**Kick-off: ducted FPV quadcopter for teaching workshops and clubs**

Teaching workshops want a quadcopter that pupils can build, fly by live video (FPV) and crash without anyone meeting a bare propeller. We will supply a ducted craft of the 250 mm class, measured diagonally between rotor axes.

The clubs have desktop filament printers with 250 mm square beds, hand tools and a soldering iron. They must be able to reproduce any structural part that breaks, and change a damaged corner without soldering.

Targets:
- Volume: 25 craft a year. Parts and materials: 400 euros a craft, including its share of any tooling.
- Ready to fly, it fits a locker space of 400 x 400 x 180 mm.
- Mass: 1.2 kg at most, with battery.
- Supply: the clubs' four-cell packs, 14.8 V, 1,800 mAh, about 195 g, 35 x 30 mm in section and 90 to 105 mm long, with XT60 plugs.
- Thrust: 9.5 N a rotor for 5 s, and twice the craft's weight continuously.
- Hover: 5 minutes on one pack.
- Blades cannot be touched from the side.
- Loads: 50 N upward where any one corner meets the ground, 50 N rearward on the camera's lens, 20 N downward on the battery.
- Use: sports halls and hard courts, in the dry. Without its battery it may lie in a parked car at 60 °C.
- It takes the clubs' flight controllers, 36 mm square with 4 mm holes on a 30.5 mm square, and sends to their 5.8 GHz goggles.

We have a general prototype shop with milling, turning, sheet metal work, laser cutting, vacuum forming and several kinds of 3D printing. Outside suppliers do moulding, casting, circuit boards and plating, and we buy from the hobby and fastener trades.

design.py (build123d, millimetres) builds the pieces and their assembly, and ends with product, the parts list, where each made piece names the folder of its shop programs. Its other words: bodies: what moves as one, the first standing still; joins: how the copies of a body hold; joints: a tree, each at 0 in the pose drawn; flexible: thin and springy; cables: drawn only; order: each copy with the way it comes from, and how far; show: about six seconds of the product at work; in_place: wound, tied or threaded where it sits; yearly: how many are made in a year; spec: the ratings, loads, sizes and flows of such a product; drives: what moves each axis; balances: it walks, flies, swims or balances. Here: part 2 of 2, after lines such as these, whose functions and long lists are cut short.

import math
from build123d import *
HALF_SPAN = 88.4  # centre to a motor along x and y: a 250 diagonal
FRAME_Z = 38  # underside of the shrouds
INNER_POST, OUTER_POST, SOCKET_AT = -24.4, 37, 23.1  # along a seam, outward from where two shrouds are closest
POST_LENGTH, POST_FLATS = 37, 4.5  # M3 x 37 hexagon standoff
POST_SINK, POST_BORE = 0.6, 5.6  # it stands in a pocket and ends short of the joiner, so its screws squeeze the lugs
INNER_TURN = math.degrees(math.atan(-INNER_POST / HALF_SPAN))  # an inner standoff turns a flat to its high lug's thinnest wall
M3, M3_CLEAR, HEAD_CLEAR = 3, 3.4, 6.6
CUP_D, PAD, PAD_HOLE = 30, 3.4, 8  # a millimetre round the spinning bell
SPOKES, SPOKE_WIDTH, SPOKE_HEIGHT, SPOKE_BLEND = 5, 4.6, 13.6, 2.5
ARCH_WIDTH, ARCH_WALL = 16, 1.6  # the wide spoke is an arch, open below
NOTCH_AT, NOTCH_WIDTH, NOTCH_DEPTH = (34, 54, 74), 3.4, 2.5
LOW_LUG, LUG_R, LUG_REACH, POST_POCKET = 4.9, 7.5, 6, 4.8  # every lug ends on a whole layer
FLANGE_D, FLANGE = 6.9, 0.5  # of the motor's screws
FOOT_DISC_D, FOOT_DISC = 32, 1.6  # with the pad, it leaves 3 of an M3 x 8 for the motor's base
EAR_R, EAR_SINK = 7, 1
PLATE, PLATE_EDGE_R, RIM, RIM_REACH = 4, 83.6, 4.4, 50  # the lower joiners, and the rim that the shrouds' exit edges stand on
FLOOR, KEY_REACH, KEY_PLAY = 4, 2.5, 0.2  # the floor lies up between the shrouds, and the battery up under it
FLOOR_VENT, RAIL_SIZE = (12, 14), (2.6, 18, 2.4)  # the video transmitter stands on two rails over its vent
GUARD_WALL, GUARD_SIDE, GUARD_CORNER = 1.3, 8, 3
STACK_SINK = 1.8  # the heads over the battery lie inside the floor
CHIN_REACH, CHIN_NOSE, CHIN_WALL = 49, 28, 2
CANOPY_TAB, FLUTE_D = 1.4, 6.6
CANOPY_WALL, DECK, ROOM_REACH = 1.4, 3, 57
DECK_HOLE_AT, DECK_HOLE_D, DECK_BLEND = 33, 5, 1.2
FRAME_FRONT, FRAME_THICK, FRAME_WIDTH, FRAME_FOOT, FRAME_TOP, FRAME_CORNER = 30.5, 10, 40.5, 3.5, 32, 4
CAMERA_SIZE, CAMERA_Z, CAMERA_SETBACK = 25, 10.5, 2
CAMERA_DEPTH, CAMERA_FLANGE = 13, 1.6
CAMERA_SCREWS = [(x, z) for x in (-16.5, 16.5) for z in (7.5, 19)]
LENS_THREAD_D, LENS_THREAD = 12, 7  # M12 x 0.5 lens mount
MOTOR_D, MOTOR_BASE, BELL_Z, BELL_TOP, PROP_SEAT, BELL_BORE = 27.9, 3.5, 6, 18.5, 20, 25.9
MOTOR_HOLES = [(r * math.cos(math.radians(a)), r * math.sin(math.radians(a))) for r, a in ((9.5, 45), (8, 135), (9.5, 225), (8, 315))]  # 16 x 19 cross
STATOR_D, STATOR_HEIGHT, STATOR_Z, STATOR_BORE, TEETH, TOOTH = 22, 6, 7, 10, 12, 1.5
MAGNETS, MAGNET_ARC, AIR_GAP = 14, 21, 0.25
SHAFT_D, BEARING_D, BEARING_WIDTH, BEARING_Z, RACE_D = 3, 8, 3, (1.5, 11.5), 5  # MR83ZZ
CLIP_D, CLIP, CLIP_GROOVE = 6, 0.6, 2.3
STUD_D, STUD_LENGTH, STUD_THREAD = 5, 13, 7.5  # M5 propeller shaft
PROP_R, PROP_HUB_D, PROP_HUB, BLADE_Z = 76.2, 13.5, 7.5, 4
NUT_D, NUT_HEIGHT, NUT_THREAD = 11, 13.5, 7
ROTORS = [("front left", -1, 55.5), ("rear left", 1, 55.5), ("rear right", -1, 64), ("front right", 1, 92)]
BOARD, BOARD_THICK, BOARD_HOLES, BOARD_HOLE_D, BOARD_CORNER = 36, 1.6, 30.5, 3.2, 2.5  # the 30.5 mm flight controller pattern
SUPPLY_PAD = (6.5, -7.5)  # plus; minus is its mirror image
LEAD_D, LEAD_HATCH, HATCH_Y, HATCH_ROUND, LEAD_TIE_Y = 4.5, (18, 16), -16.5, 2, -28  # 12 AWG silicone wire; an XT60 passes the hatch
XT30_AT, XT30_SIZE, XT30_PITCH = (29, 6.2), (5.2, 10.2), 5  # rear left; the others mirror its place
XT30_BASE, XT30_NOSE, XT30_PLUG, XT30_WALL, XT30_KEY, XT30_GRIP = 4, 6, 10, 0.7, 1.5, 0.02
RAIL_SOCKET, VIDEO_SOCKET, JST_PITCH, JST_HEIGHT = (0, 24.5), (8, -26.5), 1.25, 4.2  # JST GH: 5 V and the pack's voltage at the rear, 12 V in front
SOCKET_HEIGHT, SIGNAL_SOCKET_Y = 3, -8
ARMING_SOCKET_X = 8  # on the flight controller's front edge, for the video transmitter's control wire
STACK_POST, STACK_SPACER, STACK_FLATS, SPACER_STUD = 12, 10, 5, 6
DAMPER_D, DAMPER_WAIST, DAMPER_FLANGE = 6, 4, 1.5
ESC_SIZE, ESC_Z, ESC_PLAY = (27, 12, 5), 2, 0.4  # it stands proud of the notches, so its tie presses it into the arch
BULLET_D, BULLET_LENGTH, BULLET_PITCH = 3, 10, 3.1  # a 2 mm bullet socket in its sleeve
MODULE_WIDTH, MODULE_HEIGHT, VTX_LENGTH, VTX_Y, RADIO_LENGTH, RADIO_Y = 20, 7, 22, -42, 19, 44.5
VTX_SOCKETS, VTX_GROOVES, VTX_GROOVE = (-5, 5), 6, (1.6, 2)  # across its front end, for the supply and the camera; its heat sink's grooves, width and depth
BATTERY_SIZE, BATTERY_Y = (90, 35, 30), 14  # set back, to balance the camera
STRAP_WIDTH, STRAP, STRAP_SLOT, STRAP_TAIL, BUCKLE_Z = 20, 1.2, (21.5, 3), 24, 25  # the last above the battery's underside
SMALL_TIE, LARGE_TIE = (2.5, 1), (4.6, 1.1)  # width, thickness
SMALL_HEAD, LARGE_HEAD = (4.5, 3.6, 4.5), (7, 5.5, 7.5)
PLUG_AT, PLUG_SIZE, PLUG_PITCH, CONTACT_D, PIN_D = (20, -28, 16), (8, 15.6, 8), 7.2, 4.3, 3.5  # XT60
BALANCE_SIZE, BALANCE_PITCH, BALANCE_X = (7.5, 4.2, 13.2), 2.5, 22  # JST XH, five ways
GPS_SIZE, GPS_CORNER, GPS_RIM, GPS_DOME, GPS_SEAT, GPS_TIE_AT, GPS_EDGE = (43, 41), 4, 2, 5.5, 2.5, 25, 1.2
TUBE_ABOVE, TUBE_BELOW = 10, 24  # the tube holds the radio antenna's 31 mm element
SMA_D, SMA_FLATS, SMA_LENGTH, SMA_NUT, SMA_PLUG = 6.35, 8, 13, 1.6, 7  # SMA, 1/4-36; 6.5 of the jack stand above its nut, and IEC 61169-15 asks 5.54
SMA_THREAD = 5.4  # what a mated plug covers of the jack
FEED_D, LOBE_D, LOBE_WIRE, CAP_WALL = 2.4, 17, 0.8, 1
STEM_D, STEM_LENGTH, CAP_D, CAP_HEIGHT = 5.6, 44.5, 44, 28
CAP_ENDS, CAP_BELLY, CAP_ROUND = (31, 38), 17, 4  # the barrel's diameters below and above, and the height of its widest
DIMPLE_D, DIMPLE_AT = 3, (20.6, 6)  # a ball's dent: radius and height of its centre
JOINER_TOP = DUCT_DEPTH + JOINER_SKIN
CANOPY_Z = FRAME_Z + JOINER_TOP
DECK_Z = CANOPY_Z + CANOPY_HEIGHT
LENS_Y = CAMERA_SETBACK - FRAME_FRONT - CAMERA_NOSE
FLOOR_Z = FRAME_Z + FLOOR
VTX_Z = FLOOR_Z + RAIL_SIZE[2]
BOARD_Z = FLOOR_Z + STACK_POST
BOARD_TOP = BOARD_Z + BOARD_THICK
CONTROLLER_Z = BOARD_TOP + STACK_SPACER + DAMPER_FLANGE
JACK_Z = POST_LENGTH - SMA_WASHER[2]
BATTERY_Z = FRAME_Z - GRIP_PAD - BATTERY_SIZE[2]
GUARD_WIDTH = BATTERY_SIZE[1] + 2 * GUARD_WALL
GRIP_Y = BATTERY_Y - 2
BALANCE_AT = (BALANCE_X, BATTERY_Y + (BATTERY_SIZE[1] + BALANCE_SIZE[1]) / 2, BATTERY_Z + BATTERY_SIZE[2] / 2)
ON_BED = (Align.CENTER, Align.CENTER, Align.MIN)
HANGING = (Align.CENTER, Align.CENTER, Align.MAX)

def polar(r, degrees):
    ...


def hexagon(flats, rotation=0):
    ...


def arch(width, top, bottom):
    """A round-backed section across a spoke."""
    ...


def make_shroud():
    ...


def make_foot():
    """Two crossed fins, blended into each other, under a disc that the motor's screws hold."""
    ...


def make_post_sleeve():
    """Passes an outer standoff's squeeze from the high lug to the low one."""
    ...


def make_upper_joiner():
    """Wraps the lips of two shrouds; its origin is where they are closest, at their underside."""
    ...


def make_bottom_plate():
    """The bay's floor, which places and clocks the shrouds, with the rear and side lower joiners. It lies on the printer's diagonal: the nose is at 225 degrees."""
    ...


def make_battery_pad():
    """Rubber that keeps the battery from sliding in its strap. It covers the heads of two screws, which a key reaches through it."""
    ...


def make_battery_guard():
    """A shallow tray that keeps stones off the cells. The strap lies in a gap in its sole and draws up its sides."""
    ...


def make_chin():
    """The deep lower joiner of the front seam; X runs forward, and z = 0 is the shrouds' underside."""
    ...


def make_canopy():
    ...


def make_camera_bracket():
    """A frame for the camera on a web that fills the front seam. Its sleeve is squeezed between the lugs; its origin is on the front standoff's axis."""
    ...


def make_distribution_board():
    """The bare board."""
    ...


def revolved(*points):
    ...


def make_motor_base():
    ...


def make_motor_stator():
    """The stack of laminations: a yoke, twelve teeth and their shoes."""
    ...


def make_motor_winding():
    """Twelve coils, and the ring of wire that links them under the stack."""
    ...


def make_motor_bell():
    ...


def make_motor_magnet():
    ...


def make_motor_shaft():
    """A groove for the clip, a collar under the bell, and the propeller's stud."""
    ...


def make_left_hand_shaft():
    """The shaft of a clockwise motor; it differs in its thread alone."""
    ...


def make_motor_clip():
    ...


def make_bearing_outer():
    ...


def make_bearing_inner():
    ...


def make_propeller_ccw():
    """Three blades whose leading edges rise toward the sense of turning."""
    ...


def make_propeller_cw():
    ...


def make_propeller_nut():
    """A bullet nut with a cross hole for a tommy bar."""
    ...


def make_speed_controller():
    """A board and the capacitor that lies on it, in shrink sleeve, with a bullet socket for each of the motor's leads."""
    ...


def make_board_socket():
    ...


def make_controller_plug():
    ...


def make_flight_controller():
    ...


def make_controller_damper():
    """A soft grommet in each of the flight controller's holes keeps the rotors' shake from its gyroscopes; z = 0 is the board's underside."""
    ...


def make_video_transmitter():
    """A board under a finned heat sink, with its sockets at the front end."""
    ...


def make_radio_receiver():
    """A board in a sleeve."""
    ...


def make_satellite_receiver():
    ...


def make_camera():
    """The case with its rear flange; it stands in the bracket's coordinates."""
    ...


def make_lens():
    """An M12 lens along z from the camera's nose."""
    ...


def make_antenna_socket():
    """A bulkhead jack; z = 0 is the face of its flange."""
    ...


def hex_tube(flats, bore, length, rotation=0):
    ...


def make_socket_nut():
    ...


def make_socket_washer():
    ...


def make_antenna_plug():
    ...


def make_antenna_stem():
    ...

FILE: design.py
def make_antenna_cap():
    """A hollow, barrel-shaped radome over the antenna's lobes, with four dimples low on its side."""
    with BuildPart() as cap:
        for wall, mode in ((0, Mode.ADD), (CAP_WALL, Mode.SUBTRACT)):
            with BuildSketch(Plane.XZ) as section:
                with BuildLine():
                    side = ThreePointArc((CAP_ENDS[0] / 2 - wall, wall), (CAP_D / 2 - wall, CAP_BELLY), (CAP_ENDS[1] / 2 - wall, CAP_HEIGHT - wall))
                    Polyline(side @ 1, (0, CAP_HEIGHT - wall), (0, wall), side @ 0)
                make_face()
                fillet([v for v in section.vertices() if v.X > 0.1], CAP_ROUND - wall)
            revolve(axis=Axis.Z, mode=mode)
        with Locations((0, 0, DIMPLE_AT[1])), PolarLocations(DIMPLE_AT[0], 4):
            Sphere(DIMPLE_D / 2, mode=Mode.SUBTRACT)
        Cylinder(FEED_D / 2, CAP_WALL, align=ON_BED, mode=Mode.SUBTRACT)
    return cap.part


def make_antenna_lobes():
    """Three slanted wire lobes on the end of the coaxial stem."""
    with BuildPart() as lobes:
        Cylinder(FEED_D / 2, CAP_HEIGHT / 2, align=ON_BED)
        for k in range(3):
            with BuildSketch(Pos(0, 0, CAP_HEIGHT / 2 - 2) * Rot(0, 0, k * 120) * Rot(45, 0, 0)):
                with Locations((LOBE_D / 2, 0)):
                    Circle(LOBE_D / 2)
                    Circle(LOBE_D / 2 - LOBE_WIRE, mode=Mode.SUBTRACT)
            extrude(amount=LOBE_WIRE)
    return lobes.part


def make_grommet():
    """Holds the radio antenna's tube in the deck; z = 0 is the deck's top."""
    with BuildPart() as grommet:
        add(revolved((1.5, -DECK - 1), (3.2, -DECK - 1), (3.2, -DECK), (DECK_HOLE_D / 2, -DECK), (DECK_HOLE_D / 2, 0), (5, 0), (5, 3), (1.5, 3)))
        fillet(grommet.edges().group_by(Axis.Z)[-1].sort_by(SortBy.RADIUS)[-1], 2)
    return grommet.part


def make_antenna_tube():
    """A barb holds it under the grommet, and its mouth is coned for the wire."""
    return revolved((1.2, -TUBE_BELOW), (1.5, -TUBE_BELOW), (1.5, -DECK - 3), (2, -DECK - 1), (1.5, -DECK - 1), (1.5, 3), (2.2, 3), (2.2, TUBE_ABOVE - 1), (1.6, TUBE_ABOVE),
                    (0, TUBE_ABOVE), (0, TUBE_ABOVE - 1), (0.6, TUBE_ABOVE - 1), (0.6, 1.5 - TUBE_BELOW))


def make_battery():
    with BuildPart() as battery:
        Box(*BATTERY_SIZE, align=ON_BED)
        fillet(battery.edges(), 2)
    return battery.part


def make_balance_plug():
    """The charger reaches each cell through it."""
    with BuildPart() as plug:
        Box(*BALANCE_SIZE)
        with Locations(plug.faces().sort_by(Axis.X)[0].center()), Locations([(0, 0, k * BALANCE_PITCH) for k in range(-2, 3)]):
            Box(BALANCE_SIZE[0], 1, 1, mode=Mode.SUBTRACT)
    return plug.part


def xt60(sense):
    """Half of an XT60 pair, along sense * X from the mating face; two chamfers key it at its minus end, toward +Y."""
    with BuildPart() as plug:
        with BuildSketch(Plane.YZ) as section:
            Rectangle(*PLUG_SIZE[1:])
            chamfer(section.vertices().group_by(Axis.X)[-1], 2.2)
        extrude(amount=sense * PLUG_SIZE[0] * (2 if sense < 0 else 1))
        with BuildSketch(Plane.YZ):
            SlotOverall(PLUG_SIZE[1] - 2.4, PLUG_SIZE[2] - 2.4)
        extrude(amount=-PLUG_SIZE[0], mode=Mode.SUBTRACT if sense < 0 else Mode.ADD)
        with Locations(Plane.YZ), GridLocations(PLUG_PITCH, 1, 2, 1):
            Hole(CONTACT_D / 2)
    return plug.part


def make_power_plug():
    return xt60(-1)


def make_battery_socket():
    return xt60(1)


def make_plug_pin():
    """A brass pin of the XT60 plug, along z from the mating face."""
    length = PLUG_SIZE[0]
    return revolved((0, -2 * length), (CONTACT_D / 2, -2 * length), (CONTACT_D / 2, -length), (PIN_D / 2, -length), (PIN_D / 2, -1), (0, -1))


def make_socket_sleeve():
    """The brass sleeve that grips a pin."""
    length = PLUG_SIZE[0]
    return revolved((0, 0), (PIN_D / 2, 0), (PIN_D / 2, -length), (CONTACT_D / 2, -length), (CONTACT_D / 2, length), (0, length))


# ---- Bought: fasteners, ties and the strap


def button_screw(length):
    """ISO 7380, M3."""
    with BuildPart() as screw:
        with BuildSketch(Plane.XZ):
            with BuildLine():
                Polyline((1.15, 1.65), (0, 1.65), (0, -length), (1.15, -length), (M3 / 2, 0.35 - length), (M3 / 2, 0), (2.85, 0), (2.85, 0.3))
                RadiusArc((2.85, 0.3), (1.15, 1.65), -3)
            make_face()
        revolve(axis=Axis.Z)
        extrude(Pos(0, 0, 1.65) * hexagon(2), amount=-1.1, mode=Mode.SUBTRACT)
    return screw.part


def make_screw_m3x8():
    return button_screw(8)


def make_screw_m3x10():
    return button_screw(10)


def make_screw_m3x12():
    return button_screw(12)


def make_motor_screw():
    """ISO 7380-2, M3 x 8: its flange spreads the load on the warm plastic."""
    with BuildPart() as screw:
        add(button_screw(8))
        Cylinder(FLANGE_D / 2, FLANGE, align=ON_BED)
    return screw.part


def make_camera_screw():
    """2.2 x 6.5 pan head, thread-forming."""
    return revolved((0, -6.5), (0.2, -6.5), (1.1, -4.75), (1.1, 0), (2.1, 0), (2.1, 1.05), (1.4, 1.8), (0, 1.8))


def make_frame_standoff():
    return hex_tube(POST_FLATS, M3, POST_LENGTH)


def make_stack_post():
    return hex_tube(STACK_FLATS, M3, STACK_POST)


def make_stack_spacer():
    with BuildPart() as spacer:
        extrude(hexagon(STACK_FLATS), amount=STACK_SPACER)
        with Locations((0, 0, STACK_SPACER)):
            Cylinder(M3 / 2, STACK_SPACER - 2.5, align=HANGING, mode=Mode.SUBTRACT)
        Cylinder(M3 / 2, SPACER_STUD, align=HANGING)
    return spacer.part


def band(held, size, head_at, head, head_turn=0):
    width, thick = size
    with BuildPart() as tie:
        with BuildSketch():
            add(held)
            offset(amount=thick)
            add(held, mode=Mode.SUBTRACT)
        extrude(amount=width / 2, both=True)
        with Locations(Location(head_at, head_turn)):
            Box(*head, align=(Align.CENTER, Align.MIN, Align.CENTER))
    return tie.part


def make_spoke_tie():
    spoke, belly = Plane.YZ.to_local_coords(arch(ARCH_WIDTH, SPOKE_HEIGHT, NOTCH_DEPTH)), ESC_SIZE[1] / 2 - 1
    with BuildSketch() as held:
        add(spoke)
        Polygon((-ARCH_WIDTH / 2, NOTCH_DEPTH), (-belly, ESC_Z), (belly, ESC_Z), (ARCH_WIDTH / 2, NOTCH_DEPTH), align=None)
    return band(held.sketch, SMALL_TIE, (0, ESC_Z - 0.2), SMALL_HEAD, 180)


def make_lead_tie():
    """Draws the two supply leads against the floor, so that a pull on the plug stops short of the board."""
    with BuildSketch() as held:
        Rectangle(2 * LEAD_D, FLOOR + LEAD_D, align=(Align.CENTER, Align.MAX))
        fillet(held.vertices().group_by(Axis.Y)[0], LEAD_D / 2)
    return band(held.sketch, SMALL_TIE, (0, -FLOOR - LEAD_D - 0.2), SMALL_HEAD, 180)


def module_tie(height):
    """Round the floor and a module whose top lies so high above the floor's underside."""
    with BuildSketch() as held:
        Rectangle(MODULE_WIDTH, height, align=(Align.CENTER, Align.MIN))
    return band(held.sketch, SMALL_TIE, (MODULE_WIDTH / 2 - 3, height + 0.2), SMALL_HEAD)


def make_module_tie():
    return module_tie(FLOOR + MODULE_HEIGHT)


def make_transmitter_tie():
    return module_tie(FLOOR + RAIL_SIZE[2] + MODULE_HEIGHT)


def make_deck_tie():
    with BuildSketch() as held:
        with BuildLine():
            dome = ThreePointArc((GPS_SIZE[1] / 2, GPS_RIM), (0, GPS_RIM + GPS_DOME), (-GPS_SIZE[1] / 2, GPS_RIM))
            Polyline(dome @ 1, (-GPS_TIE_AT, 0), (-GPS_TIE_AT, -DECK), (GPS_TIE_AT, -DECK), (GPS_TIE_AT, 0), dome @ 0)
        make_face()
    return band(held.sketch, LARGE_TIE, (-GPS_TIE_AT / 2, -DECK - 0.2), LARGE_HEAD, 180)


def make_camera_tie():
    x, chin = FRAME_WIDTH / 2, CAMERA_Z - CAMERA_SIZE / 2
    with BuildSketch() as held:
        Polygon((-x, FRAME_TOP), (-x, FRAME_FOOT), (1 - CAMERA_SIZE / 2, chin), (CAMERA_SIZE / 2 - 1, chin), (x, FRAME_FOOT), (x, FRAME_TOP), align=None)
        fillet(held.vertices().group_by(Axis.Y)[-1], FRAME_CORNER)
    return band(held.sketch, LARGE_TIE, (x - 1.5, FRAME_FOOT - 1.5), LARGE_HEAD, 212)


def make_battery_strap():
    """Round the floor, the battery and its guard. Its tail folds back from the buckle, and is fastened down the battery's side."""
    side = BATTERY_SIZE[1] / 2
    with BuildSketch() as held:
        Polygon((0, 0), (GUARD_WIDTH / 2, 0), (GUARD_WIDTH / 2, GUARD_SIDE - STRAP), (side, 2 * GUARD_SIDE), (side, FLOOR_Z - BATTERY_Z), (0, FLOOR_Z - BATTERY_Z), align=None)
        mirror(about=Plane.YZ)
    with BuildSketch() as tail:
        add(held.sketch)
        offset(amount=2 * STRAP)
        add(held.sketch, mode=Mode.SUBTRACT)
        with Locations((0, BUCKLE_Z)):
            Rectangle(GUARD_WIDTH, STRAP_TAIL, align=(Align.MIN, Align.MAX), mode=Mode.INTERSECT)
    with BuildPart() as strap:
        add(band(held.sketch, (STRAP_WIDTH, STRAP), (side + 0.2, BUCKLE_Z), (8, 3, STRAP_WIDTH + 5), -90))
        extrude(tail.sketch, amount=STRAP_WIDTH / 2, both=True)
    return strap.part


# ---- Places
UPSIDE_DOWN = Rot(180, 0, 0)
ACROSS_X, ACROSS_Y = Plane.YZ.location, Plane.XZ.location
DUCTS = [Rot(0, 0, 90 * k) * Pos(HALF_SPAN, -HALF_SPAN, FRAME_Z) * Rot(0, 0, 135) for k in range(4)]  # as ROTORS
SEAMS = [Rot(0, 0, 90 * k - 90) * Pos(HALF_SPAN, 0, FRAME_Z) for k in range(4)]  # front, left, rear, right
MOTORS = [duct * Pos(0, 0, PAD) for duct in DUCTS]
BELLS = [Pos(motor.position) * Rot(0, 0, blade) for motor, (_, _, blade) in zip(MOTORS, ROTORS)]
STACK = [Pos(x * BOARD_HOLES / 2, y * BOARD_HOLES / 2, 0) for x in (-1, 1) for y in (-1, 1)]
NOSE = Pos(0, -HALF_SPAN - OUTER_POST, FRAME_Z)
SOCKET = SEAMS[0] * Pos(SOCKET_AT, 0, 0)
ANTENNA = SOCKET * Pos(0, 0, JACK_Z + SMA_LENGTH - SMA_THREAD)
XT30S = [Rot(0, 0, turn) * Pos(XT30_AT[0], side * XT30_AT[1], BOARD_TOP) for turn in (0, 180) for side in (-1, 1)]  # as ROTORS

if __name__ == "__main__":
    shroud, foot, joiner, post_sleeve = make_shroud(), make_foot(), make_upper_joiner(), make_post_sleeve()
    base, stator, winding, bell = make_motor_base(), make_motor_stator(), make_motor_winding(), make_motor_bell()
    magnet, shaft, left_hand_shaft, clip = make_motor_magnet(), make_motor_shaft(), make_left_hand_shaft(), make_motor_clip()
    outer_ring, inner_ring = make_bearing_outer(), make_bearing_inner()
    prop_cw, prop_ccw, nut = make_propeller_cw(), make_propeller_ccw(), make_propeller_nut()
    esc, spoke_tie, board_socket, controller_plug = make_speed_controller(), make_spoke_tie(), make_board_socket(), make_controller_plug()
    standoff, post, spacer, damper = make_frame_standoff(), make_stack_post(), make_stack_spacer(), make_controller_damper()
    pin, sleeve = make_plug_pin(), make_socket_sleeve()
    m3x8, m3x10, m3x12 = make_screw_m3x8(), make_screw_m3x10(), make_screw_m3x12()
    motor_screw, camera_screw = make_motor_screw(), make_camera_screw()
    assembly = Compound(children=[
        Pos(0, 0, FRAME_Z) * Rot(0, 0, 45) * make_bottom_plate(),  # Bottom plate-1
        SEAMS[0] * make_chin(),  # Chin-1
        Pos(0, GRIP_Y, BATTERY_Z + BATTERY_SIZE[2]) * make_battery_pad(),  # Battery pad-1
        Pos(0, BATTERY_Y, BATTERY_Z) * make_battery_guard(),  # Battery guard-1
        *[duct * shroud for duct in DUCTS],  # Shroud
        *[duct * foot for duct in DUCTS],  # Foot
        *[seam * joiner for seam in SEAMS],  # Upper joiner
        *[seam * Pos(OUTER_POST, 0, LOW_LUG) * post_sleeve for seam in SEAMS[1:]],  # Post sleeve
        Pos(0, 0, CANOPY_Z) * make_canopy(),  # Canopy-1
        NOSE * make_camera_bracket(),  # Camera bracket-1
        Pos(0, 0, BOARD_Z) * make_distribution_board(),  # Distribution board-1
        *[motor * base for motor in MOTORS],  # Motor base
        *[motor * Pos(0, 0, STATOR_Z) * stator for motor in MOTORS],  # Motor stator
        *[motor * Pos(0, 0, STATOR_Z) * winding for motor in MOTORS],  # Motor winding
        *[motor * Pos(0, 0, z) * outer_ring for motor in MOTORS for z in BEARING_Z],  # Bearing outer ring
        *[motor * Pos(0, 0, z) * inner_ring for motor in MOTORS for z in BEARING_Z],  # Bearing inner ring
        *[place * bell for place in BELLS],  # Motor bell
        *[place * Pos(0, 0, STATOR_Z) * Rot(0, 0, k * 360 / MAGNETS) * magnet for place in BELLS for k in range(MAGNETS)],  # Motor magnet
        *[place * left_hand_shaft for place in BELLS[::2]],  # Left-hand shaft
        *[place * shaft for place in BELLS[1::2]],  # Motor shaft
        *[place * Pos(0, 0, BEARING_Z[0] - CLIP) * clip for place in BELLS],  # Motor clip
        *[place * Pos(0, 0, PROP_SEAT) * prop_cw for place in BELLS[::2]],  # Propeller CW
        *[place * Pos(0, 0, PROP_SEAT) * prop_ccw for place in BELLS[1::2]],  # Propeller CCW
        *[place * Pos(0, 0, PROP_SEAT + PROP_HUB) * Rot(0, 0, -30) * nut for place in BELLS[::2]],  # Black nut
        *[place * Pos(0, 0, PROP_SEAT + PROP_HUB) * Rot(0, 0, 40) * nut for place in BELLS[1::2]],  # Silver nut
        *[duct * Pos(NOTCH_AT[1], 0, ESC_Z) * esc for duct in DUCTS],  # Speed controller
        *[duct * Pos(NOTCH_AT[1], 0, 0) * ACROSS_X * spoke_tie for duct in DUCTS],  # Spoke tie
        *[place * board_socket for place in XT30S],  # Board socket
        *[place * Pos(0, 0, XT30_BASE) * controller_plug for place in XT30S],  # Controller plug
        Pos(0, 0, CONTROLLER_Z) * make_flight_controller(),  # Flight controller-1
        *[place * Pos(0, 0, CONTROLLER_Z) * damper for place in STACK],  # Controller damper
        Pos(0, VTX_Y, VTX_Z) * make_video_transmitter(),  # Video transmitter-1
        Pos(0, VTX_Y, FRAME_Z) * ACROSS_Y * make_transmitter_tie(),  # Transmitter tie-1
        Pos(0, RADIO_Y, FLOOR_Z) * make_radio_receiver(),  # Radio receiver-1
        Pos(0, RADIO_Y, FRAME_Z) * ACROSS_Y * make_module_tie(),  # Module tie-1
        Pos(0, LEAD_TIE_Y, FLOOR_Z) * ACROSS_Y * make_lead_tie(),  # Lead tie-1
        Pos(0, 0, DECK_Z) * make_satellite_receiver(),  # Satellite receiver-1
        Pos(0, 0, DECK_Z) * ACROSS_X * make_deck_tie(),  # Deck tie-1
        Pos(-DECK_HOLE_AT, 0, DECK_Z) * make_grommet(),  # Grommet-1
        Pos(-DECK_HOLE_AT, 0, DECK_Z) * make_antenna_tube(),  # Antenna tube-1
        NOSE * make_camera(),  # Camera-1
        NOSE * Pos(0, LENS_Y, CAMERA_Z) * ACROSS_Y * make_lens(),  # Lens-1
        NOSE * Pos(0, FRAME_THICK / 2 - FRAME_FRONT, 0) * ACROSS_Y * make_camera_tie(),  # Camera tie-1
        *[NOSE * Pos(x, FRAME_THICK - FRAME_FRONT + CAMERA_FLANGE, z) * Rot(-90, 0, 0) * camera_screw for x, z in CAMERA_SCREWS],  # Camera screw
        SOCKET * Pos(0, 0, JACK_Z) * make_antenna_socket(),  # Antenna socket-1
        SOCKET * Pos(0, 0, JACK_Z) * make_socket_washer(),  # Socket washer-1
        SOCKET * Pos(0, 0, JOINER_TOP) * make_socket_nut(),  # Socket nut-1
        ANTENNA * make_antenna_plug(),  # Antenna plug-1
        ANTENNA * Pos(0, 0, SMA_PLUG) * make_antenna_stem(),  # Antenna stem-1
        ANTENNA * Pos(0, 0, SMA_PLUG + STEM_LENGTH) * make_antenna_cap(),  # Antenna cap-1
        ANTENNA * Pos(0, 0, SMA_PLUG + STEM_LENGTH) * make_antenna_lobes(),  # Antenna lobes-1
        Pos(0, BATTERY_Y, BATTERY_Z) * make_battery(),  # Battery-1
        Pos(BALANCE_AT) * make_balance_plug(),  # Balance plug-1
        Pos(0, BATTERY_Y, BATTERY_Z) * ACROSS_X * make_battery_strap(),  # Battery strap-1
        Pos(PLUG_AT) * make_power_plug(),  # Power plug-1
        Pos(PLUG_AT) * make_battery_socket(),  # Battery socket-1
        *[Pos(PLUG_AT) * Pos(0, side * PLUG_PITCH / 2) * ACROSS_X * pin for side in (-1, 1)],  # Plug pin
        *[Pos(PLUG_AT) * Pos(0, side * PLUG_PITCH / 2) * ACROSS_X * sleeve for side in (-1, 1)],  # Socket sleeve
        *[seam * Pos(INNER_POST, 0, -POST_SINK) * Rot(0, 0, INNER_TURN) * standoff for seam in SEAMS],  # Frame standoff
        *[seam * Pos(OUTER_POST, 0, -POST_SINK) * standoff for seam in SEAMS],  # Frame standoff
        *[place * Pos(0, 0, FLOOR_Z) * post for place in STACK],  # Stack post
        *[place * Pos(0, 0, BOARD_TOP) * spacer for place in STACK],  # Stack spacer
        *[duct * Pos(x, y, -FOOT_DISC) * UPSIDE_DOWN * motor_screw for duct in DUCTS for x, y in MOTOR_HOLES],  # Motor screw
        *[place * Pos(0, 0, FRAME_Z + STACK_SINK) * UPSIDE_DOWN * m3x8 for place in STACK],  # Stack screw
        *[place * Pos(0, 0, CONTROLLER_Z + BOARD_THICK + DAMPER_FLANGE) * m3x10 for place in STACK],  # Controller screw
        *[seam * Pos(OUTER_POST, 0, -PLATE) * UPSIDE_DOWN * m3x10 for seam in SEAMS],  # Frame screw
        *[seam * Pos(INNER_POST, 0, -PLATE) * UPSIDE_DOWN * m3x10 for seam in SEAMS[1:]],  # Frame screw
        *[seam * Pos(OUTER_POST, 0, JOINER_TOP - EAR_SINK) * m3x10 for seam in SEAMS],  # Frame screw
        *[seam * Pos(INNER_POST, 0, JOINER_TOP + CANOPY_TAB) * m3x12 for seam in SEAMS],  # Long screw
        SEAMS[0] * Pos(INNER_POST, 0, -PLATE - CHIN_WALL) * UPSIDE_DOWN * m3x12,  # Long screw-5
    ])


# ---- Wiring
RED, BLACK, YELLOW, WHITE = "#c0201c rubber", "black rubber", "#e8c020 rubber", "white rubber"


def lead(d, finish, points, place=Pos()):
    return {"d": d, "finish": finish, "through": [["frame", [round(v, 1) for v in (place * Pos(p)).position]] for p in points]}


def copies(name, *numbers):
    return [f"{name}-{n}" for n in numbers]


def share(name, k, each):
    """The copies of a piece that belong to rotor k, which has each of them."""
    return copies(name, *range(k * each + 1, (k + 1) * each + 1))


def stator_parts(k):
    return [*share("Motor base", k, 1), *share("Motor stator", k, 1), *share("Motor winding", k, 1), *share("Bearing outer ring", k, 2)]


def bell_parts(k):
    return [*share("Motor bell", k, 1), SHAFTS[k], *share("Motor clip", k, 1), *share("Motor magnet", k, MAGNETS), *share("Bearing inner ring", k, 2)]


ESC_START, ESC_MIDDLE = NOTCH_AT[1] - ESC_SIZE[0] / 2 - BULLET_LENGTH, ESC_Z + ESC_SIZE[2] / 2
SOCKET_Z = CONTROLLER_Z + BOARD_THICK + SOCKET_HEIGHT / 2
PLUG_PLUS, PLUG_MINUS = PLUG_AT[1] - PLUG_PITCH / 2, PLUG_AT[1] + PLUG_PITCH / 2  # plus is the XT60's square end
PLUG_LEFT, PLUG_RIGHT, PLUG_Z = PLUG_AT[0] + PLUG_SIZE[0], PLUG_AT[0] - 2 * PLUG_SIZE[0], PLUG_AT[2]
BATTERY_END = BATTERY_SIZE[0] / 2
VTX_SOCKET_Y, VTX_TOP, RADIO_TOP = VTX_Y - VTX_LENGTH / 2 + 2, VTX_Z + MODULE_HEIGHT, FLOOR_Z + MODULE_HEIGHT
JST_TOP, XT30_TOP, TIED_Z = BOARD_TOP + JST_HEIGHT, BOARD_TOP + XT30_BASE + XT30_PLUG, FRAME_Z - LEAD_D / 2
# The front left speed controller's two supply leads, which loop over into the near and the far pin of their plug; the other corners mirror them
NEAR_LEAD = [(42.8, -38.5, 42.5), (36.5, -32.5, 43.2), (31.5, -27.8, 44.4), (27.2, -23.7, 46), (23.6, -20.6, 50.4), (21.8, -20.2, 56.8), (21.4, -21.8, 63.8), (22.2, -23.2, 71.8), (25, -19.4, 78.8), (27.6, -13.4, 79.2), (28.8, -9.4, 75),
             (XT30_AT[0], -XT30_AT[1] - XT30_PITCH / 2, XT30_TOP)]
FAR_LEAD = [(38.5, -42.8, 42.5), (32.5, -36.5, 43.2), (27.8, -31.5, 44.4), (23.7, -27.2, 46), (20.4, -24, 50.4), (19, -22.8, 57), (19, -23.2, 65), (20.2, -23.4, 74.2), (22.8, -19.8, 82), (26, -12.4, 84.4), (28.6, -5, 78.6),
            (XT30_AT[0], -XT30_AT[1] + XT30_PITCH / 2, XT30_TOP)]
CABLES = [
    # Battery to its socket, and the plug's long loop through the tie and up through the hatch to the board
    lead(LEAD_D, RED, [(BATTERY_END, BATTERY_Y, 26), (53.4, 9.2, 27.8), (58.4, -0.8, 30), (54.8, -15.2, 29), (46.8, -23.4, 25.8), (36.2, -30.2, 18.2), (PLUG_LEFT, PLUG_PLUS, PLUG_Z)]),
    lead(LEAD_D, BLACK, [(BATTERY_END, BATTERY_Y - 5, 24), (49.4, 4.6, 25.2), (52.4, -3.4, 27), (50.8, -11.8, 27.6), (46.2, -17.8, 26), (35.2, -23.6, 18.6), (PLUG_LEFT, PLUG_MINUS, PLUG_Z)]),
    lead(LEAD_D, RED, [(PLUG_RIGHT, PLUG_PLUS, PLUG_Z), (-3, -35, 16), (-9, -45.2, 16), (-6.8, -55.8, 16), (2.4, -62.8, 16.6), (13.8, -65.6, 19.8), (26.8, -68.4, 23.2), (36.6, -65, 23), (42.6, -54.4, 23.4), (38.8, -43, 25.6), (26.6, -38.2, 28.6),
                       (17.4, -40, 31), (7.4, -36.8, 34.2), (LEAD_D / 2, LEAD_TIE_Y, TIED_Z), (2, -21.8, 36.2), (5.4, -10, 44.8), (*SUPPLY_PAD, BOARD_Z)]),
    lead(LEAD_D, BLACK, [(PLUG_RIGHT, PLUG_MINUS, PLUG_Z), (-8.6, -28.2, 16), (-16, -41.8, 16), (-9.4, -58.6, 18.4), (1.8, -66.2, 20), (13, -71.2, 20.8), (25.8, -75.6, 21.4), (39.4, -72, 23.8), (44.8, -61.6, 26.8), (39.8, -49.6, 31.6), (26.8, -45.4, 33),
                         (13.2, -46, 31.6), (1.6, -39.4, 33.8), (-LEAD_D / 2, LEAD_TIE_Y, TIED_Z), (-3.2, -21.4, 36), (-5.2, -9.8, 44.4), (-SUPPLY_PAD[0], SUPPLY_PAD[1], BOARD_Z)]),

    # The pack's five balance wires
    *[lead(1.2, BLACK if k < 2 else RED, [(0, -10, z), (4.1, -8, z), (5.3, -3.6, z), (2.9, 0, z), (-3.5, 1, z), (-11, 0.2, z), (BALANCE_X + BALANCE_SIZE[0] / 2 - BATTERY_END, 0, z)], Pos(BATTERY_END, *BALANCE_AT[1:]))
      for k in range(-2, 3) for z in [k * BALANCE_PITCH]],
    # Each speed controller to its plug on the board, and its motor's leads to its bullet sockets, under the wide spoke
    *[lead(2.2, finish, [(x, side * y, z) for x, y, z in points], Rot(0, 0, turn))
      for turn in (0, 180) for side, pair in ((1, (FAR_LEAD, NEAR_LEAD)), (-1, (NEAR_LEAD, FAR_LEAD))) for finish, points in zip((RED, BLACK), pair)],
    *[lead(1.7, BLACK, [(ESC_START, k * BULLET_PITCH, ESC_MIDDLE), (26, k * 2.7, 5), (21, k * 2.1, 6.4), (15, k * 2, 7.8), (12, k * 2, 8.1), (9.3, k * 2, 8.4)], duct) for duct in DUCTS for k in (-1, 0, 1)],
    *[lead(1.4, YELLOW, [(40.7, -40.7, 44), (35, -35, 45.4), (29.6, -29.6, 47.2), (26.4, -25.8, 50.4), (26, -22.6, 55.4), (26.4, -18.6, 61), (25.2, -13.6, 66.4), (22.4, -9.6, 69.5), (BOARD / 2, SIGNAL_SOCKET_Y, SOCKET_Z)], Rot(0, 0, 90 * k)) for k in range(4)],
    # 5 V, ground and the pack's divided voltage to the flight controller
    *[lead(1, finish, [(0, RAIL_SOCKET[1], JST_TOP), (0, 25.4, 64), (0, 25, 68), (0, 22, 70.2), (0, BOARD / 2, SOCKET_Z)], Pos(k * JST_PITCH, 0, 0)) for k, finish in ((1, RED), (0, BLACK), (-1, WHITE))],
    # 12 V to the video transmitter
    *[lead(1, finish, [(*VIDEO_SOCKET, JST_TOP), (7.6, -29.4, 64.6), (5, -35.4, 67.4), (0, -43.4, 65.6), (-4, -49.4, 59), (VTX_SOCKETS[0], VTX_SOCKET_Y, VTX_TOP)], Pos(k * JST_PITCH, 0, 0)) for k, finish in ((-0.5, RED), (0.5, BLACK))],
    # The flight controller tells it of arming, on the third pin of the same plug
    lead(1, WHITE, [(ARMING_SOCKET_X, -BOARD / 2, SOCKET_Z), (8.2, -24, 71.4), (7.8, -32, 71.6), (4.6, -40.6, 69), (-0.8, -48.2, 61.6), (VTX_SOCKETS[0] + 1.5 * JST_PITCH, VTX_SOCKET_Y, VTX_TOP)]),
    # Along the front seam, past the low knuckle: the camera's 12 V, ground and video, and the antenna's coaxial lead
    *[lead(1, finish, [(6, -140.9, z), (7.5, -133, z), (7.5, -125, z), (3.5, -112, z), (0.6, -98, z), (1.6, -82, z), (4, -71, z), (5.4, -64, z), (5.4 + 0.7 * k, -58, z - 0.4 - 0.3 * k), (VTX_SOCKETS[1] + k, VTX_SOCKET_Y - 1.5, VTX_TOP - 1.4)])
      for finish, k, z in ((YELLOW, -1.2, 49.6), (BLACK, 0, 50.8), (RED, 1.2, 52))],
    lead(1.8, "#b98a5a rubber", [(0, -HALF_SPAN - SOCKET_AT, 65.5), (-0.4, -110.3, 59), (-1.6, -104, 50.4), (-1.2, -94, 45.6), (1, -82, 45), (3.9, -71, 45), (5.5, -64, 45), (4.6, -58.4, 45.6), (1.6, -VTX_LENGTH / 2 + VTX_Y, 47)]),
    # The radio's 5 V, ground and signal
    *[lead(1, finish, [(-6 - k, 38 + k, RADIO_TOP), (-7 - k, 35.5 + k, 60), (-10 - k, 26 + k, 76), (-15 - k, 14 + k, 85), (-22 - 1.3 * k, 4, 83.4), (-25.4 - k, 0.5 - k, 76.4), (-23 - k / 2, -k, 71.4), (-BOARD / 2, -k, SOCKET_Z)]) for k, finish in ((-1.2, BLACK), (0, RED), (1.2, WHITE))],
    # Its antenna, with a turn of slack for laying the canopy beside the bay
    lead(1, "#a0a0a0 rubber", [(0, 50, RADIO_TOP), (0, 48, 62), (3, 42, 80), (16, 26, 90), (28, 4, 93), (18, -20, 93), (0, -34, 92), (-17, -22, 91), (-28, -6, 93), (-32.4, -0.8, 100), (-DECK_HOLE_AT, 0, DECK_Z - TUBE_BELOW),
                               (-DECK_HOLE_AT, 0, DECK_Z - TUBE_BELOW / 2), (-DECK_HOLE_AT, 0, DECK_Z + TUBE_ABOVE - 2)]),
    lead(2, BLACK, [(10, 10, DECK_Z - GPS_SEAT), (8, 12, 120), (-2, 15, 112), (-15, 5, 106), (-12, -12, 102), (4, -16, 98), (16, -8, 92), (25, -1.5, 85), (27.6, 0, 77.6), (24, 0, 71.6), (BOARD / 2, 0, SOCKET_Z)]),
]

PROPELLERS = ["Propeller CW-1", "Propeller CCW-1", "Propeller CW-2", "Propeller CCW-2"]
SHAFTS = ["Left-hand shaft-1", "Motor shaft-1", "Left-hand shaft-2", "Motor shaft-2"]
NUTS = ["Black nut-1", "Silver nut-1", "Black nut-2", "Silver nut-2"]
UP, DOWN = [0, 0, 1], [0, 0, -1]
MOTOR = "brushless outrunner motor 2206, 2000 rpm/V, 14.8 V, 30 A peak, with 2 mm bullet plugs; in pairs, one with a right-hand and one with a left-hand M5 shaft"
ANTENNA_NAME = "5.8 GHz circular video antenna with SMA plug"
PLUG_NAME = "XT60 connector pair, 60 A, 120 A burst"
BATTERY_NAME = "lithium polymer battery 4S 14.8 V 1800 mAh 65C with balance lead"
CAMERA_NAME = "FPV camera 12 V 1 W with M12 lens"
WHITE_ABS, BLUE_ABS, GREEN_ABS = "#f6f5f0 plastic", "#0b52c0 plastic", "#7cf266 plastic"
PATCH = "with nylon locking patch"  # liquid threadlocker cracks ABS


def thread(male, start, end, d=M3, pitch=0.5, at=(0, 0)):
    return {"male": male, "d": d, "pitch": pitch, "from": [*at, start], "to": [*at, end]}


def left_hand(right_hand):
    return {**right_hand, "left": True}


def printed(folder, finish):
    return {"folder": folder, "material": "ABS", "finish": finish}


def bought(name, material, finish, grams, *threads):
    return {"bought": name, "material": material, "finish": finish, "grams": grams, **({"threads": list(threads)} if threads else {})}


def tie(name, grams):
    return {**bought(name, "PA6", "#ecece6 plastic", grams), "flexible": True}


def duct_steps(k):
    """A duct is built aside, and slid in along its diagonal until it stops against the floor."""
    name = ROTORS[k][0]
    return [{"group": f"{name} duct", "steps": [
        {"put": share("Shroud", k, 1)},
        {"put": [*stator_parts(k), *bell_parts(k)], "from": UP, "travel": 50},
        {"put": share("Foot", k, 1), "from": DOWN, "travel": 20},
        {"put": share("Motor screw", k, 4), "from": DOWN, "travel": 50},
        # The motor's leads pass the cup's slot and are plugged in before the controller is laid in the arch
        {"put": share("Speed controller", k, 1), "from": DOWN, "travel": 20},
        {"put": share("Spoke tie", k, 1), "in_place": "tied"}]},
        {"put": [f"@{name} duct"], "from": [math.copysign(1, v) for v in tuple(DUCTS[k].position)[:2]] + [0], "travel": 80}]


def seam_steps(k):
    """A side or rear seam is closed as soon as both its ducts are in."""
    outward = [round(v) for v in polar(1, 90 * k - 90)]
    return [{"put": copies("Post sleeve", k), "from": outward, "travel": 50},
            {"put": copies("Frame standoff", k + 1, k + 5), "from": UP, "travel": 50},
            {"put": copies("Frame screw", k + 1, k + 4), "from": DOWN, "travel": 30},
            {"put": copies("Upper joiner", k + 1), "from": UP, "travel": 30},
            {"put": copies("Frame screw", k + 8), "from": UP, "travel": 20}]


STUD = thread(True, PROP_SEAT + STUD_LENGTH, PROP_SEAT + STUD_LENGTH - STUD_THREAD, STUD_D, 0.8)
NUT_BORE = thread(False, 0, NUT_THREAD, STUD_D, 0.8)

product = {
    "name": "Ducted FPV quadcopter",
    "yearly": 25,
    "pieces": {
        "Shroud": printed("shroud", WHITE_ABS),
        "Foot": printed("foot", WHITE_ABS),
        "Upper joiner": printed("upper_joiner", BLUE_ABS),
        "Post sleeve": printed("post_sleeve", WHITE_ABS),
        "Battery guard": printed("battery_guard", "black plastic"),
        "Bottom plate": printed("bottom_plate", BLUE_ABS),
        "Chin": printed("chin", BLUE_ABS),
        "Canopy": printed("canopy", GREEN_ABS),
        "Camera bracket": printed("camera_bracket", GREEN_ABS),
        "Battery pad": {"folder": "battery_pad", "material": "rubber", "finish": "black rubber"},
        "Distribution board": {"folder": "distribution_board", "material": "FR4", "finish": "black plastic"},
        "Motor base": bought(MOTOR, "aluminium 6061-T6", "black paint", 5, *[thread(False, 0, MOTOR_BASE, at=p) for p in MOTOR_HOLES]),
        "Motor stator": bought(MOTOR, "electrical steel M270-35A", "dark grey paint", 6.5),
        "Motor winding": bought(MOTOR, "copper", "copper", 5),
        "Motor bell": bought(MOTOR, "aluminium 6061-T6", "black paint", 6),
        "Motor magnet": bought(MOTOR, "neodymium", "nickel", 0.35),
        "Motor shaft": bought(MOTOR, "stainless steel 420", "steel", 3, STUD),
        # The two clockwise motors have left-hand threads, so that every nut tightens in flight
        "Left-hand shaft": bought(MOTOR, "stainless steel 420", "steel", 3, left_hand(STUD)),
        "Motor clip": bought(MOTOR, "spring steel", "steel", 0.1),
        "Bearing outer ring": bought(MOTOR, "bearing steel 100Cr6", "steel", 0.4),
        "Bearing inner ring": bought(MOTOR, "bearing steel 100Cr6", "steel", 0.2),
        "Propeller CW": bought("propeller 6 x 4.5, three blades, clockwise", "PA6-GF30", "black plastic", 6),
        "Propeller CCW": bought("propeller 6 x 4.5, three blades, anticlockwise", "PA6-GF30", "black plastic", 6),
        "Black nut": bought("bullet propeller nut M5, left-hand", "aluminium 6061-T6", "black paint", 1.4, left_hand(NUT_BORE)),
        "Silver nut": bought("bullet propeller nut M5, right-hand", "aluminium 6061-T6", "aluminium", 1.4, NUT_BORE),
        "Speed controller": bought("brushless speed controller 30 A, 40 A burst, 2 to 4 cells, with current sensor, telemetry, heat cut-back and its current limit set to 25 A", "FR4", "#b8201c plastic", 7),
        "Board socket": bought("XT30 socket for boards, upright, 15 A, 30 A burst", "PA6", "#f2b010 plastic", 0.9),
        "Controller plug": bought("XT30 plug, 15 A, 30 A burst", "PA6", "#f2b010 plastic", 0.9),
        "Flight controller": bought("flight controller 36 x 36, 5 V, with gyroscopes, accelerometers, barometer, battery voltage and telemetry inputs, a spare serial output, JST sockets", "FR4", "#202838 plastic", 7),
        "Controller damper": bought("silicone damping grommet M3 for a 4 mm hole", "silicone", "#2c5ad0 rubber", 0.1),
        "Video transmitter": bought("video transmitter 5.8 GHz 200 mW, 12 V 2.5 W, with heat sink, camera supply and serial control input; 25 mW until armed", "FR4", "#1d5a34 plastic", 7),
        "Radio receiver": bought("radio receiver 2.4 GHz, 5 V, with 250 mm coaxial antenna", "FR4", "#303030 plastic", 5),
        "Satellite receiver": bought("satellite receiver with compass, 5 V", "ABS", "black plastic", 18),
        "Grommet": bought("rubber grommet for a 5 mm hole", "rubber", "black rubber", 0.3),
        "Antenna tube": bought("radio antenna tube with cap", "PP", "#9aa090 plastic", 0.1),
        "Camera": bought(CAMERA_NAME, "ABS", "black plastic", 9, {**thread(False, 0, 0, LENS_THREAD_D), "from": [0, LENS_Y, CAMERA_Z], "to": [0, LENS_Y + LENS_THREAD + 2, CAMERA_Z]}),
        "Lens": bought(CAMERA_NAME, "ABS", "#1c1c1c plastic", 4, thread(True, -LENS_THREAD, 0, LENS_THREAD_D)),
        "Antenna socket": bought("SMA bulkhead jack, 13 mm thread, on RG178 with U.FL plug", "brass C360", "brass", 3, thread(True, SMA_LENGTH, 0, SMA_D, 0.706)),
        "Socket nut": bought("SMA panel nut 1/4-36", "brass C360", "nickel", 0.3, thread(False, 0, SMA_NUT, SMA_D, 0.706)),
        "Socket washer": bought("SMA toothed lock washer 1/4", "phosphor bronze", "nickel", 0.1),
        "Antenna plug": bought(ANTENNA_NAME, "brass C360", "brass", 2, thread(False, 0, SMA_THREAD, SMA_D, 0.706)),
        "Antenna stem": bought(ANTENNA_NAME, "copper", "#242424 plastic", 4),
        "Antenna cap": bought(ANTENNA_NAME, "ABS", "#0a3ca0 plastic", 5.5),
        "Antenna lobes": bought(ANTENNA_NAME, "copper", "copper", 1.5),
        "Battery": bought(BATTERY_NAME, "lithium polymer", "#181818 plastic", 195),
        "Balance plug": bought(BATTERY_NAME, "PA6", "#ecece6 plastic", 0.4),
        "Battery strap": {**bought("hook-and-loop strap 20 x 180 with buckle", "fabric", "black fabric", 4), "flexible": True},
        "Power plug": bought(PLUG_NAME, "PA6", "#f2b010 plastic", 1.5),
        "Battery socket": bought(PLUG_NAME, "PA6", "#f2b010 plastic", 1.5),
        "Plug pin": bought(PLUG_NAME, "brass C360", "brass", 1),
        "Socket sleeve": bought(PLUG_NAME, "brass C360", "brass", 1),
        "Spoke tie": tie("cable tie 2.5 x 100", 0.2),
        "Module tie": tie("cable tie 2.5 x 100", 0.2),
        "Transmitter tie": tie("cable tie 2.5 x 100", 0.2),
        "Lead tie": tie("cable tie 2.5 x 100", 0.2),
        "Deck tie": tie("cable tie 4.6 x 200", 1),
        "Camera tie": tie("cable tie 4.6 x 200", 1),
        "Frame standoff": bought("hexagon standoff M3 x 37, female both ends", "aluminium 6061-T6", "aluminium", 1.3, thread(False, 0, 10), thread(False, POST_LENGTH, POST_LENGTH - 10)),
        "Stack post": bought("hexagon standoff M3 x 12, female both ends", "PA6", "black plastic", 0.2, thread(False, 0, STACK_POST)),
        "Stack spacer": bought("nylon hexagon standoff M3 x 10, male to female", "PA6", "black plastic", 0.2, thread(True, 0, -SPACER_STUD), thread(False, STACK_SPACER, 2.5)),
        # Motor and frame screws are tightened 0.15 N m past the patch's drag: 250 N, which is 9 MPa under a flange, 15 under a plain head and 7 in the lugs
        "Motor screw": bought(f"flanged button head screw ISO 7380-2, M3 x 8, {PATCH}", "bolt steel 23MnB4", "zinc steel", 0.7, thread(True, 0, -8)),
        "Frame screw": {"bought": f"ISO7380 M3x10 {PATCH}", "finish": "zinc steel"},
        "Long screw": {"bought": f"ISO7380 M3x12 {PATCH}", "finish": "zinc steel"},
        # No metal lies over the battery
        "Stack screw": bought("nylon button head screw M3 x 8", "PA6", "black plastic", 0.1, thread(True, 0, -8)),
        "Controller screw": {"bought": "ISO7380 M3x10", "finish": "zinc steel"},
        "Camera screw": {"bought": "TAPPING 2.2x6.5"},
    },
    "bodies": {"frame": ["Bottom plate-1"], **{f"{name} rotor": [*bell_parts(k), PROPELLERS[k], NUTS[k]] for k, (name, _, _) in enumerate(ROTORS)}},
    "joins": [
        *[[f"Spoke tie-{n}", f"{piece}-{n}", "tie"] for n in range(1, 5) for piece in ("Shroud", "Speed controller")],
        ["Lead tie-1", "Bottom plate-1", "tie"],
        *[["Transmitter tie-1", piece, "tie"] for piece in ("Video transmitter-1", "Bottom plate-1")],
        *[["Module tie-1", piece, "tie"] for piece in ("Radio receiver-1", "Bottom plate-1")],
        *[["Deck tie-1", piece, "tie"] for piece in ("Canopy-1", "Satellite receiver-1")],
        *[["Camera tie-1", piece, "tie"] for piece in ("Camera bracket-1", "Camera-1")],
        *[["Battery strap-1", piece, "tie"] for piece in ("Bottom plate-1", "Battery-1", "Battery guard-1")],
        ["Battery pad-1", "Bottom plate-1", "glue"],
        *[[f"Board socket-{n}", "Distribution board-1", "solder"] for n in range(1, 5)],
        *[[f"Controller plug-{n}", f"Board socket-{n}", "press"] for n in range(1, 5)],
    ],
    "joints": [{"name": name, "type": "hinge", "on": "frame", "moves": f"{name} rotor", "at": list(motor.position), "axis": [0, 0, sense]} for motor, (name, sense, _) in zip(MOTORS, ROTORS)],
    # 4.8 mN m an ampere: 20 A for good, 30 A at the peak; 29,600 rpm unloaded on four cells.
    # A propeller asks about 0.035 N m at 10,000 rpm to hover, and 0.125 N m at 19,000 rpm for 9 N, in all 3.5 times the weight.
    "drives": [{"joint": name, "by": [f"Motor stator-{n}", f"Motor bell-{n}"], "rated": 0.095, "peak": 0.14, "speed": 177600} for n, (name, _, _) in enumerate(ROTORS, 1)],
    "balances": True,
    # 14.8 V (16.8 fresh): battery (117 A), XT60 (60 A, 120 A burst), 12 AWG pair, distribution board. About 14 A in a hover and 102 A at most, which warms the leads 5 K a second;
    #   the flight controller adds up the speed controllers' currents and brings the sum back to 60 A after 5 s, which still lifts 2.4 times the weight. Pulling the plug stops everything.
    # 14.8 V, 25 A each: XT30, 18 AWG pair, speed controller, three bullets, 20 AWG phases, motor. At that limit a fresh pack gives 19,500 rpm, 9.5 N and 27 A in the winding.
    #   A three-core lead from the flight controller commands and disarms each, and brings back its current.
    # 5 V, 0.5 A: a 2 A fuse and the board's first converter to the flight controller, which feeds the radio and the satellite receiver through their cables.
    # 12 V, 0.3 A: a 2 A fuse and the second converter to the video transmitter, which feeds the camera; RG178 leads on to the antenna's socket. The thin leads end in JST plugs.
    #   One wire from the flight controller's spare serial output switches the transmitter from 25 to 200 mW on arming; its return is the board's ground.
    # The pack and its leads have no cut-out, which would drop the craft: the flight controller reads its voltage and lands at 3.5 V a cell, and it is charged off the craft.
    #   They have no fuse yet either: the red lead still needs one beside the craft's plug that carries the burst and opens only in a dead short.
    "cables": CABLES,
    "order": [
        # The floor lies on a block as high as the feet
        {"put": ["Bottom plate-1"]},
        {"put": copies("Stack post", 1, 2, 3, 4), "from": UP, "travel": 20},
        {"put": copies("Stack screw", 1, 2, 3, 4), "from": DOWN, "travel": 20},
        {"put": ["Video transmitter-1", "Radio receiver-1"], "from": UP, "travel": 30},
        {"put": ["Transmitter tie-1", "Module tie-1"], "in_place": "tied"},
        {"put": ["Battery pad-1"], "from": DOWN, "travel": 20},
        # The board gets its sockets and the battery's leads on the bench, soldered over a hot plate; the XT60 then drops through the hatch. Nothing is soldered in the frame
        {"group": "power", "steps": [
            {"put": ["Distribution board-1"]},
            {"put": copies("Board socket", 1, 2, 3, 4), "from": UP, "travel": 15}]},
        {"put": ["@power"], "from": UP, "travel": 40},
        {"put": copies("Stack spacer", 1, 2, 3, 4), "from": UP, "travel": 40},
        {"put": ["Lead tie-1"], "in_place": "tied"},
        # The camera's lead and the antenna's are laid in the front seam before its second duct closes it
        *duct_steps(3), *duct_steps(0),
        {"put": ["Frame standoff-1"], "from": UP, "travel": 50},
        {"put": ["Chin-1"], "from": DOWN, "travel": 30},
        {"put": ["Long screw-5"], "from": DOWN, "travel": 30},
        # The nose comes off again when the front standoff is out
        {"group": "nose", "steps": [
            {"put": ["Camera bracket-1"]},
            {"put": ["Camera-1", "Lens-1"], "from": DOWN, "travel": 40},
            {"put": copies("Camera screw", 1, 2, 3, 4), "from": [0, 1, 0], "travel": 30},
            {"put": ["Camera tie-1"], "in_place": "tied"}]},
        {"put": ["@nose"], "from": [0, -1, 0], "travel": 80},
        {"put": ["Frame standoff-5"], "from": UP, "travel": 50},
        {"put": ["Frame screw-1"], "from": DOWN, "travel": 30},
        {"group": "front joiner", "steps": [
            {"put": ["Upper joiner-1"]},
            {"put": ["Socket washer-1"], "from": DOWN, "travel": 15},
            {"put": ["Antenna socket-1"], "from": DOWN, "travel": 25},
            {"put": ["Socket nut-1"], "from": UP, "travel": 15}]},
        {"put": ["@front joiner"], "from": UP, "travel": 30},
        {"put": ["Frame screw-8"], "from": UP, "travel": 20},
        *duct_steps(1), *seam_steps(1),
        *duct_steps(2), *seam_steps(2), *seam_steps(3),
        # Each speed controller's plug came in with its duct, and hangs in the bay until here
        {"put": copies("Controller plug", 1, 2, 3, 4), "from": UP, "travel": 15},
        {"group": "controller", "steps": [
            {"put": ["Flight controller-1"]},
            {"put": copies("Controller damper", 1, 2, 3, 4), "from": UP, "travel": 10}]},
        {"put": ["@controller"], "from": UP, "travel": 30},
        {"put": copies("Controller screw", 1, 2, 3, 4), "from": UP, "travel": 30},
        {"group": "lid", "steps": [
            {"put": ["Canopy-1"]},
            {"put": ["Satellite receiver-1"], "from": UP, "travel": 20},
            {"put": ["Deck tie-1"], "in_place": "tied"},
            {"put": ["Grommet-1"], "from": UP, "travel": 15},
            {"put": ["Antenna tube-1"], "from": UP, "travel": 40}]},
        # With the lid lying open beside the bay, the radio's antenna is pushed up its tube and the satellite receiver is plugged in
        {"put": ["@lid"], "from": UP, "travel": 30},
        {"put": copies("Long screw", 1, 2, 3, 4), "from": UP, "travel": 70},
        {"put": ["Antenna plug-1", "Antenna stem-1", "Antenna cap-1", "Antenna lobes-1"], "from": UP, "travel": 20},
        {"put": PROPELLERS, "from": UP, "travel": 40},
        {"put": NUTS, "from": UP, "travel": 20},
        {"put": ["Battery-1", "Balance plug-1"], "from": DOWN, "travel": 40},
        {"put": ["Battery guard-1"], "from": DOWN, "travel": 20},
        # The strap has hung open in the floor's slots since before the board went in, and is closed here
        {"put": ["Battery strap-1"], "in_place": "tied"},
        # The plug hangs on the board's leads and the socket on the battery's; they are put in mated
        {"put": ["Power plug-1", "Battery socket-1", *copies("Plug pin", 1, 2), *copies("Socket sleeve", 1, 2)], "from": [0, -1, 0], "travel": 40},
    ],
    "show": [{"move": {name: turns * 360 for (name, _, _), turns in zip(ROTORS, run)}, "seconds": 2, "steady": True} for run in ((2, 2, 2, 2), (8, 8, 8, 8), (16, 13, 16, 13))],
    "spec": {"grams": 1000, "volts": 14.8, "size": [355, 355, None], "mates": [["Distribution board-1", "holes 30.5"]],
             "loads": [*[{"on": f"Motor base-{n}", "newtons": 9.5, "way": UP} for n in range(1, 5)],  # full thrust
                       {"on": "Foot-1", "newtons": 50, "way": UP},
                       {"on": "Lens-1", "newtons": 50, "way": [0, 1, 0]},  # a knock on the nose
                       {"on": "Battery-1", "newtons": 20, "way": DOWN}]},  # ten times its weight
}
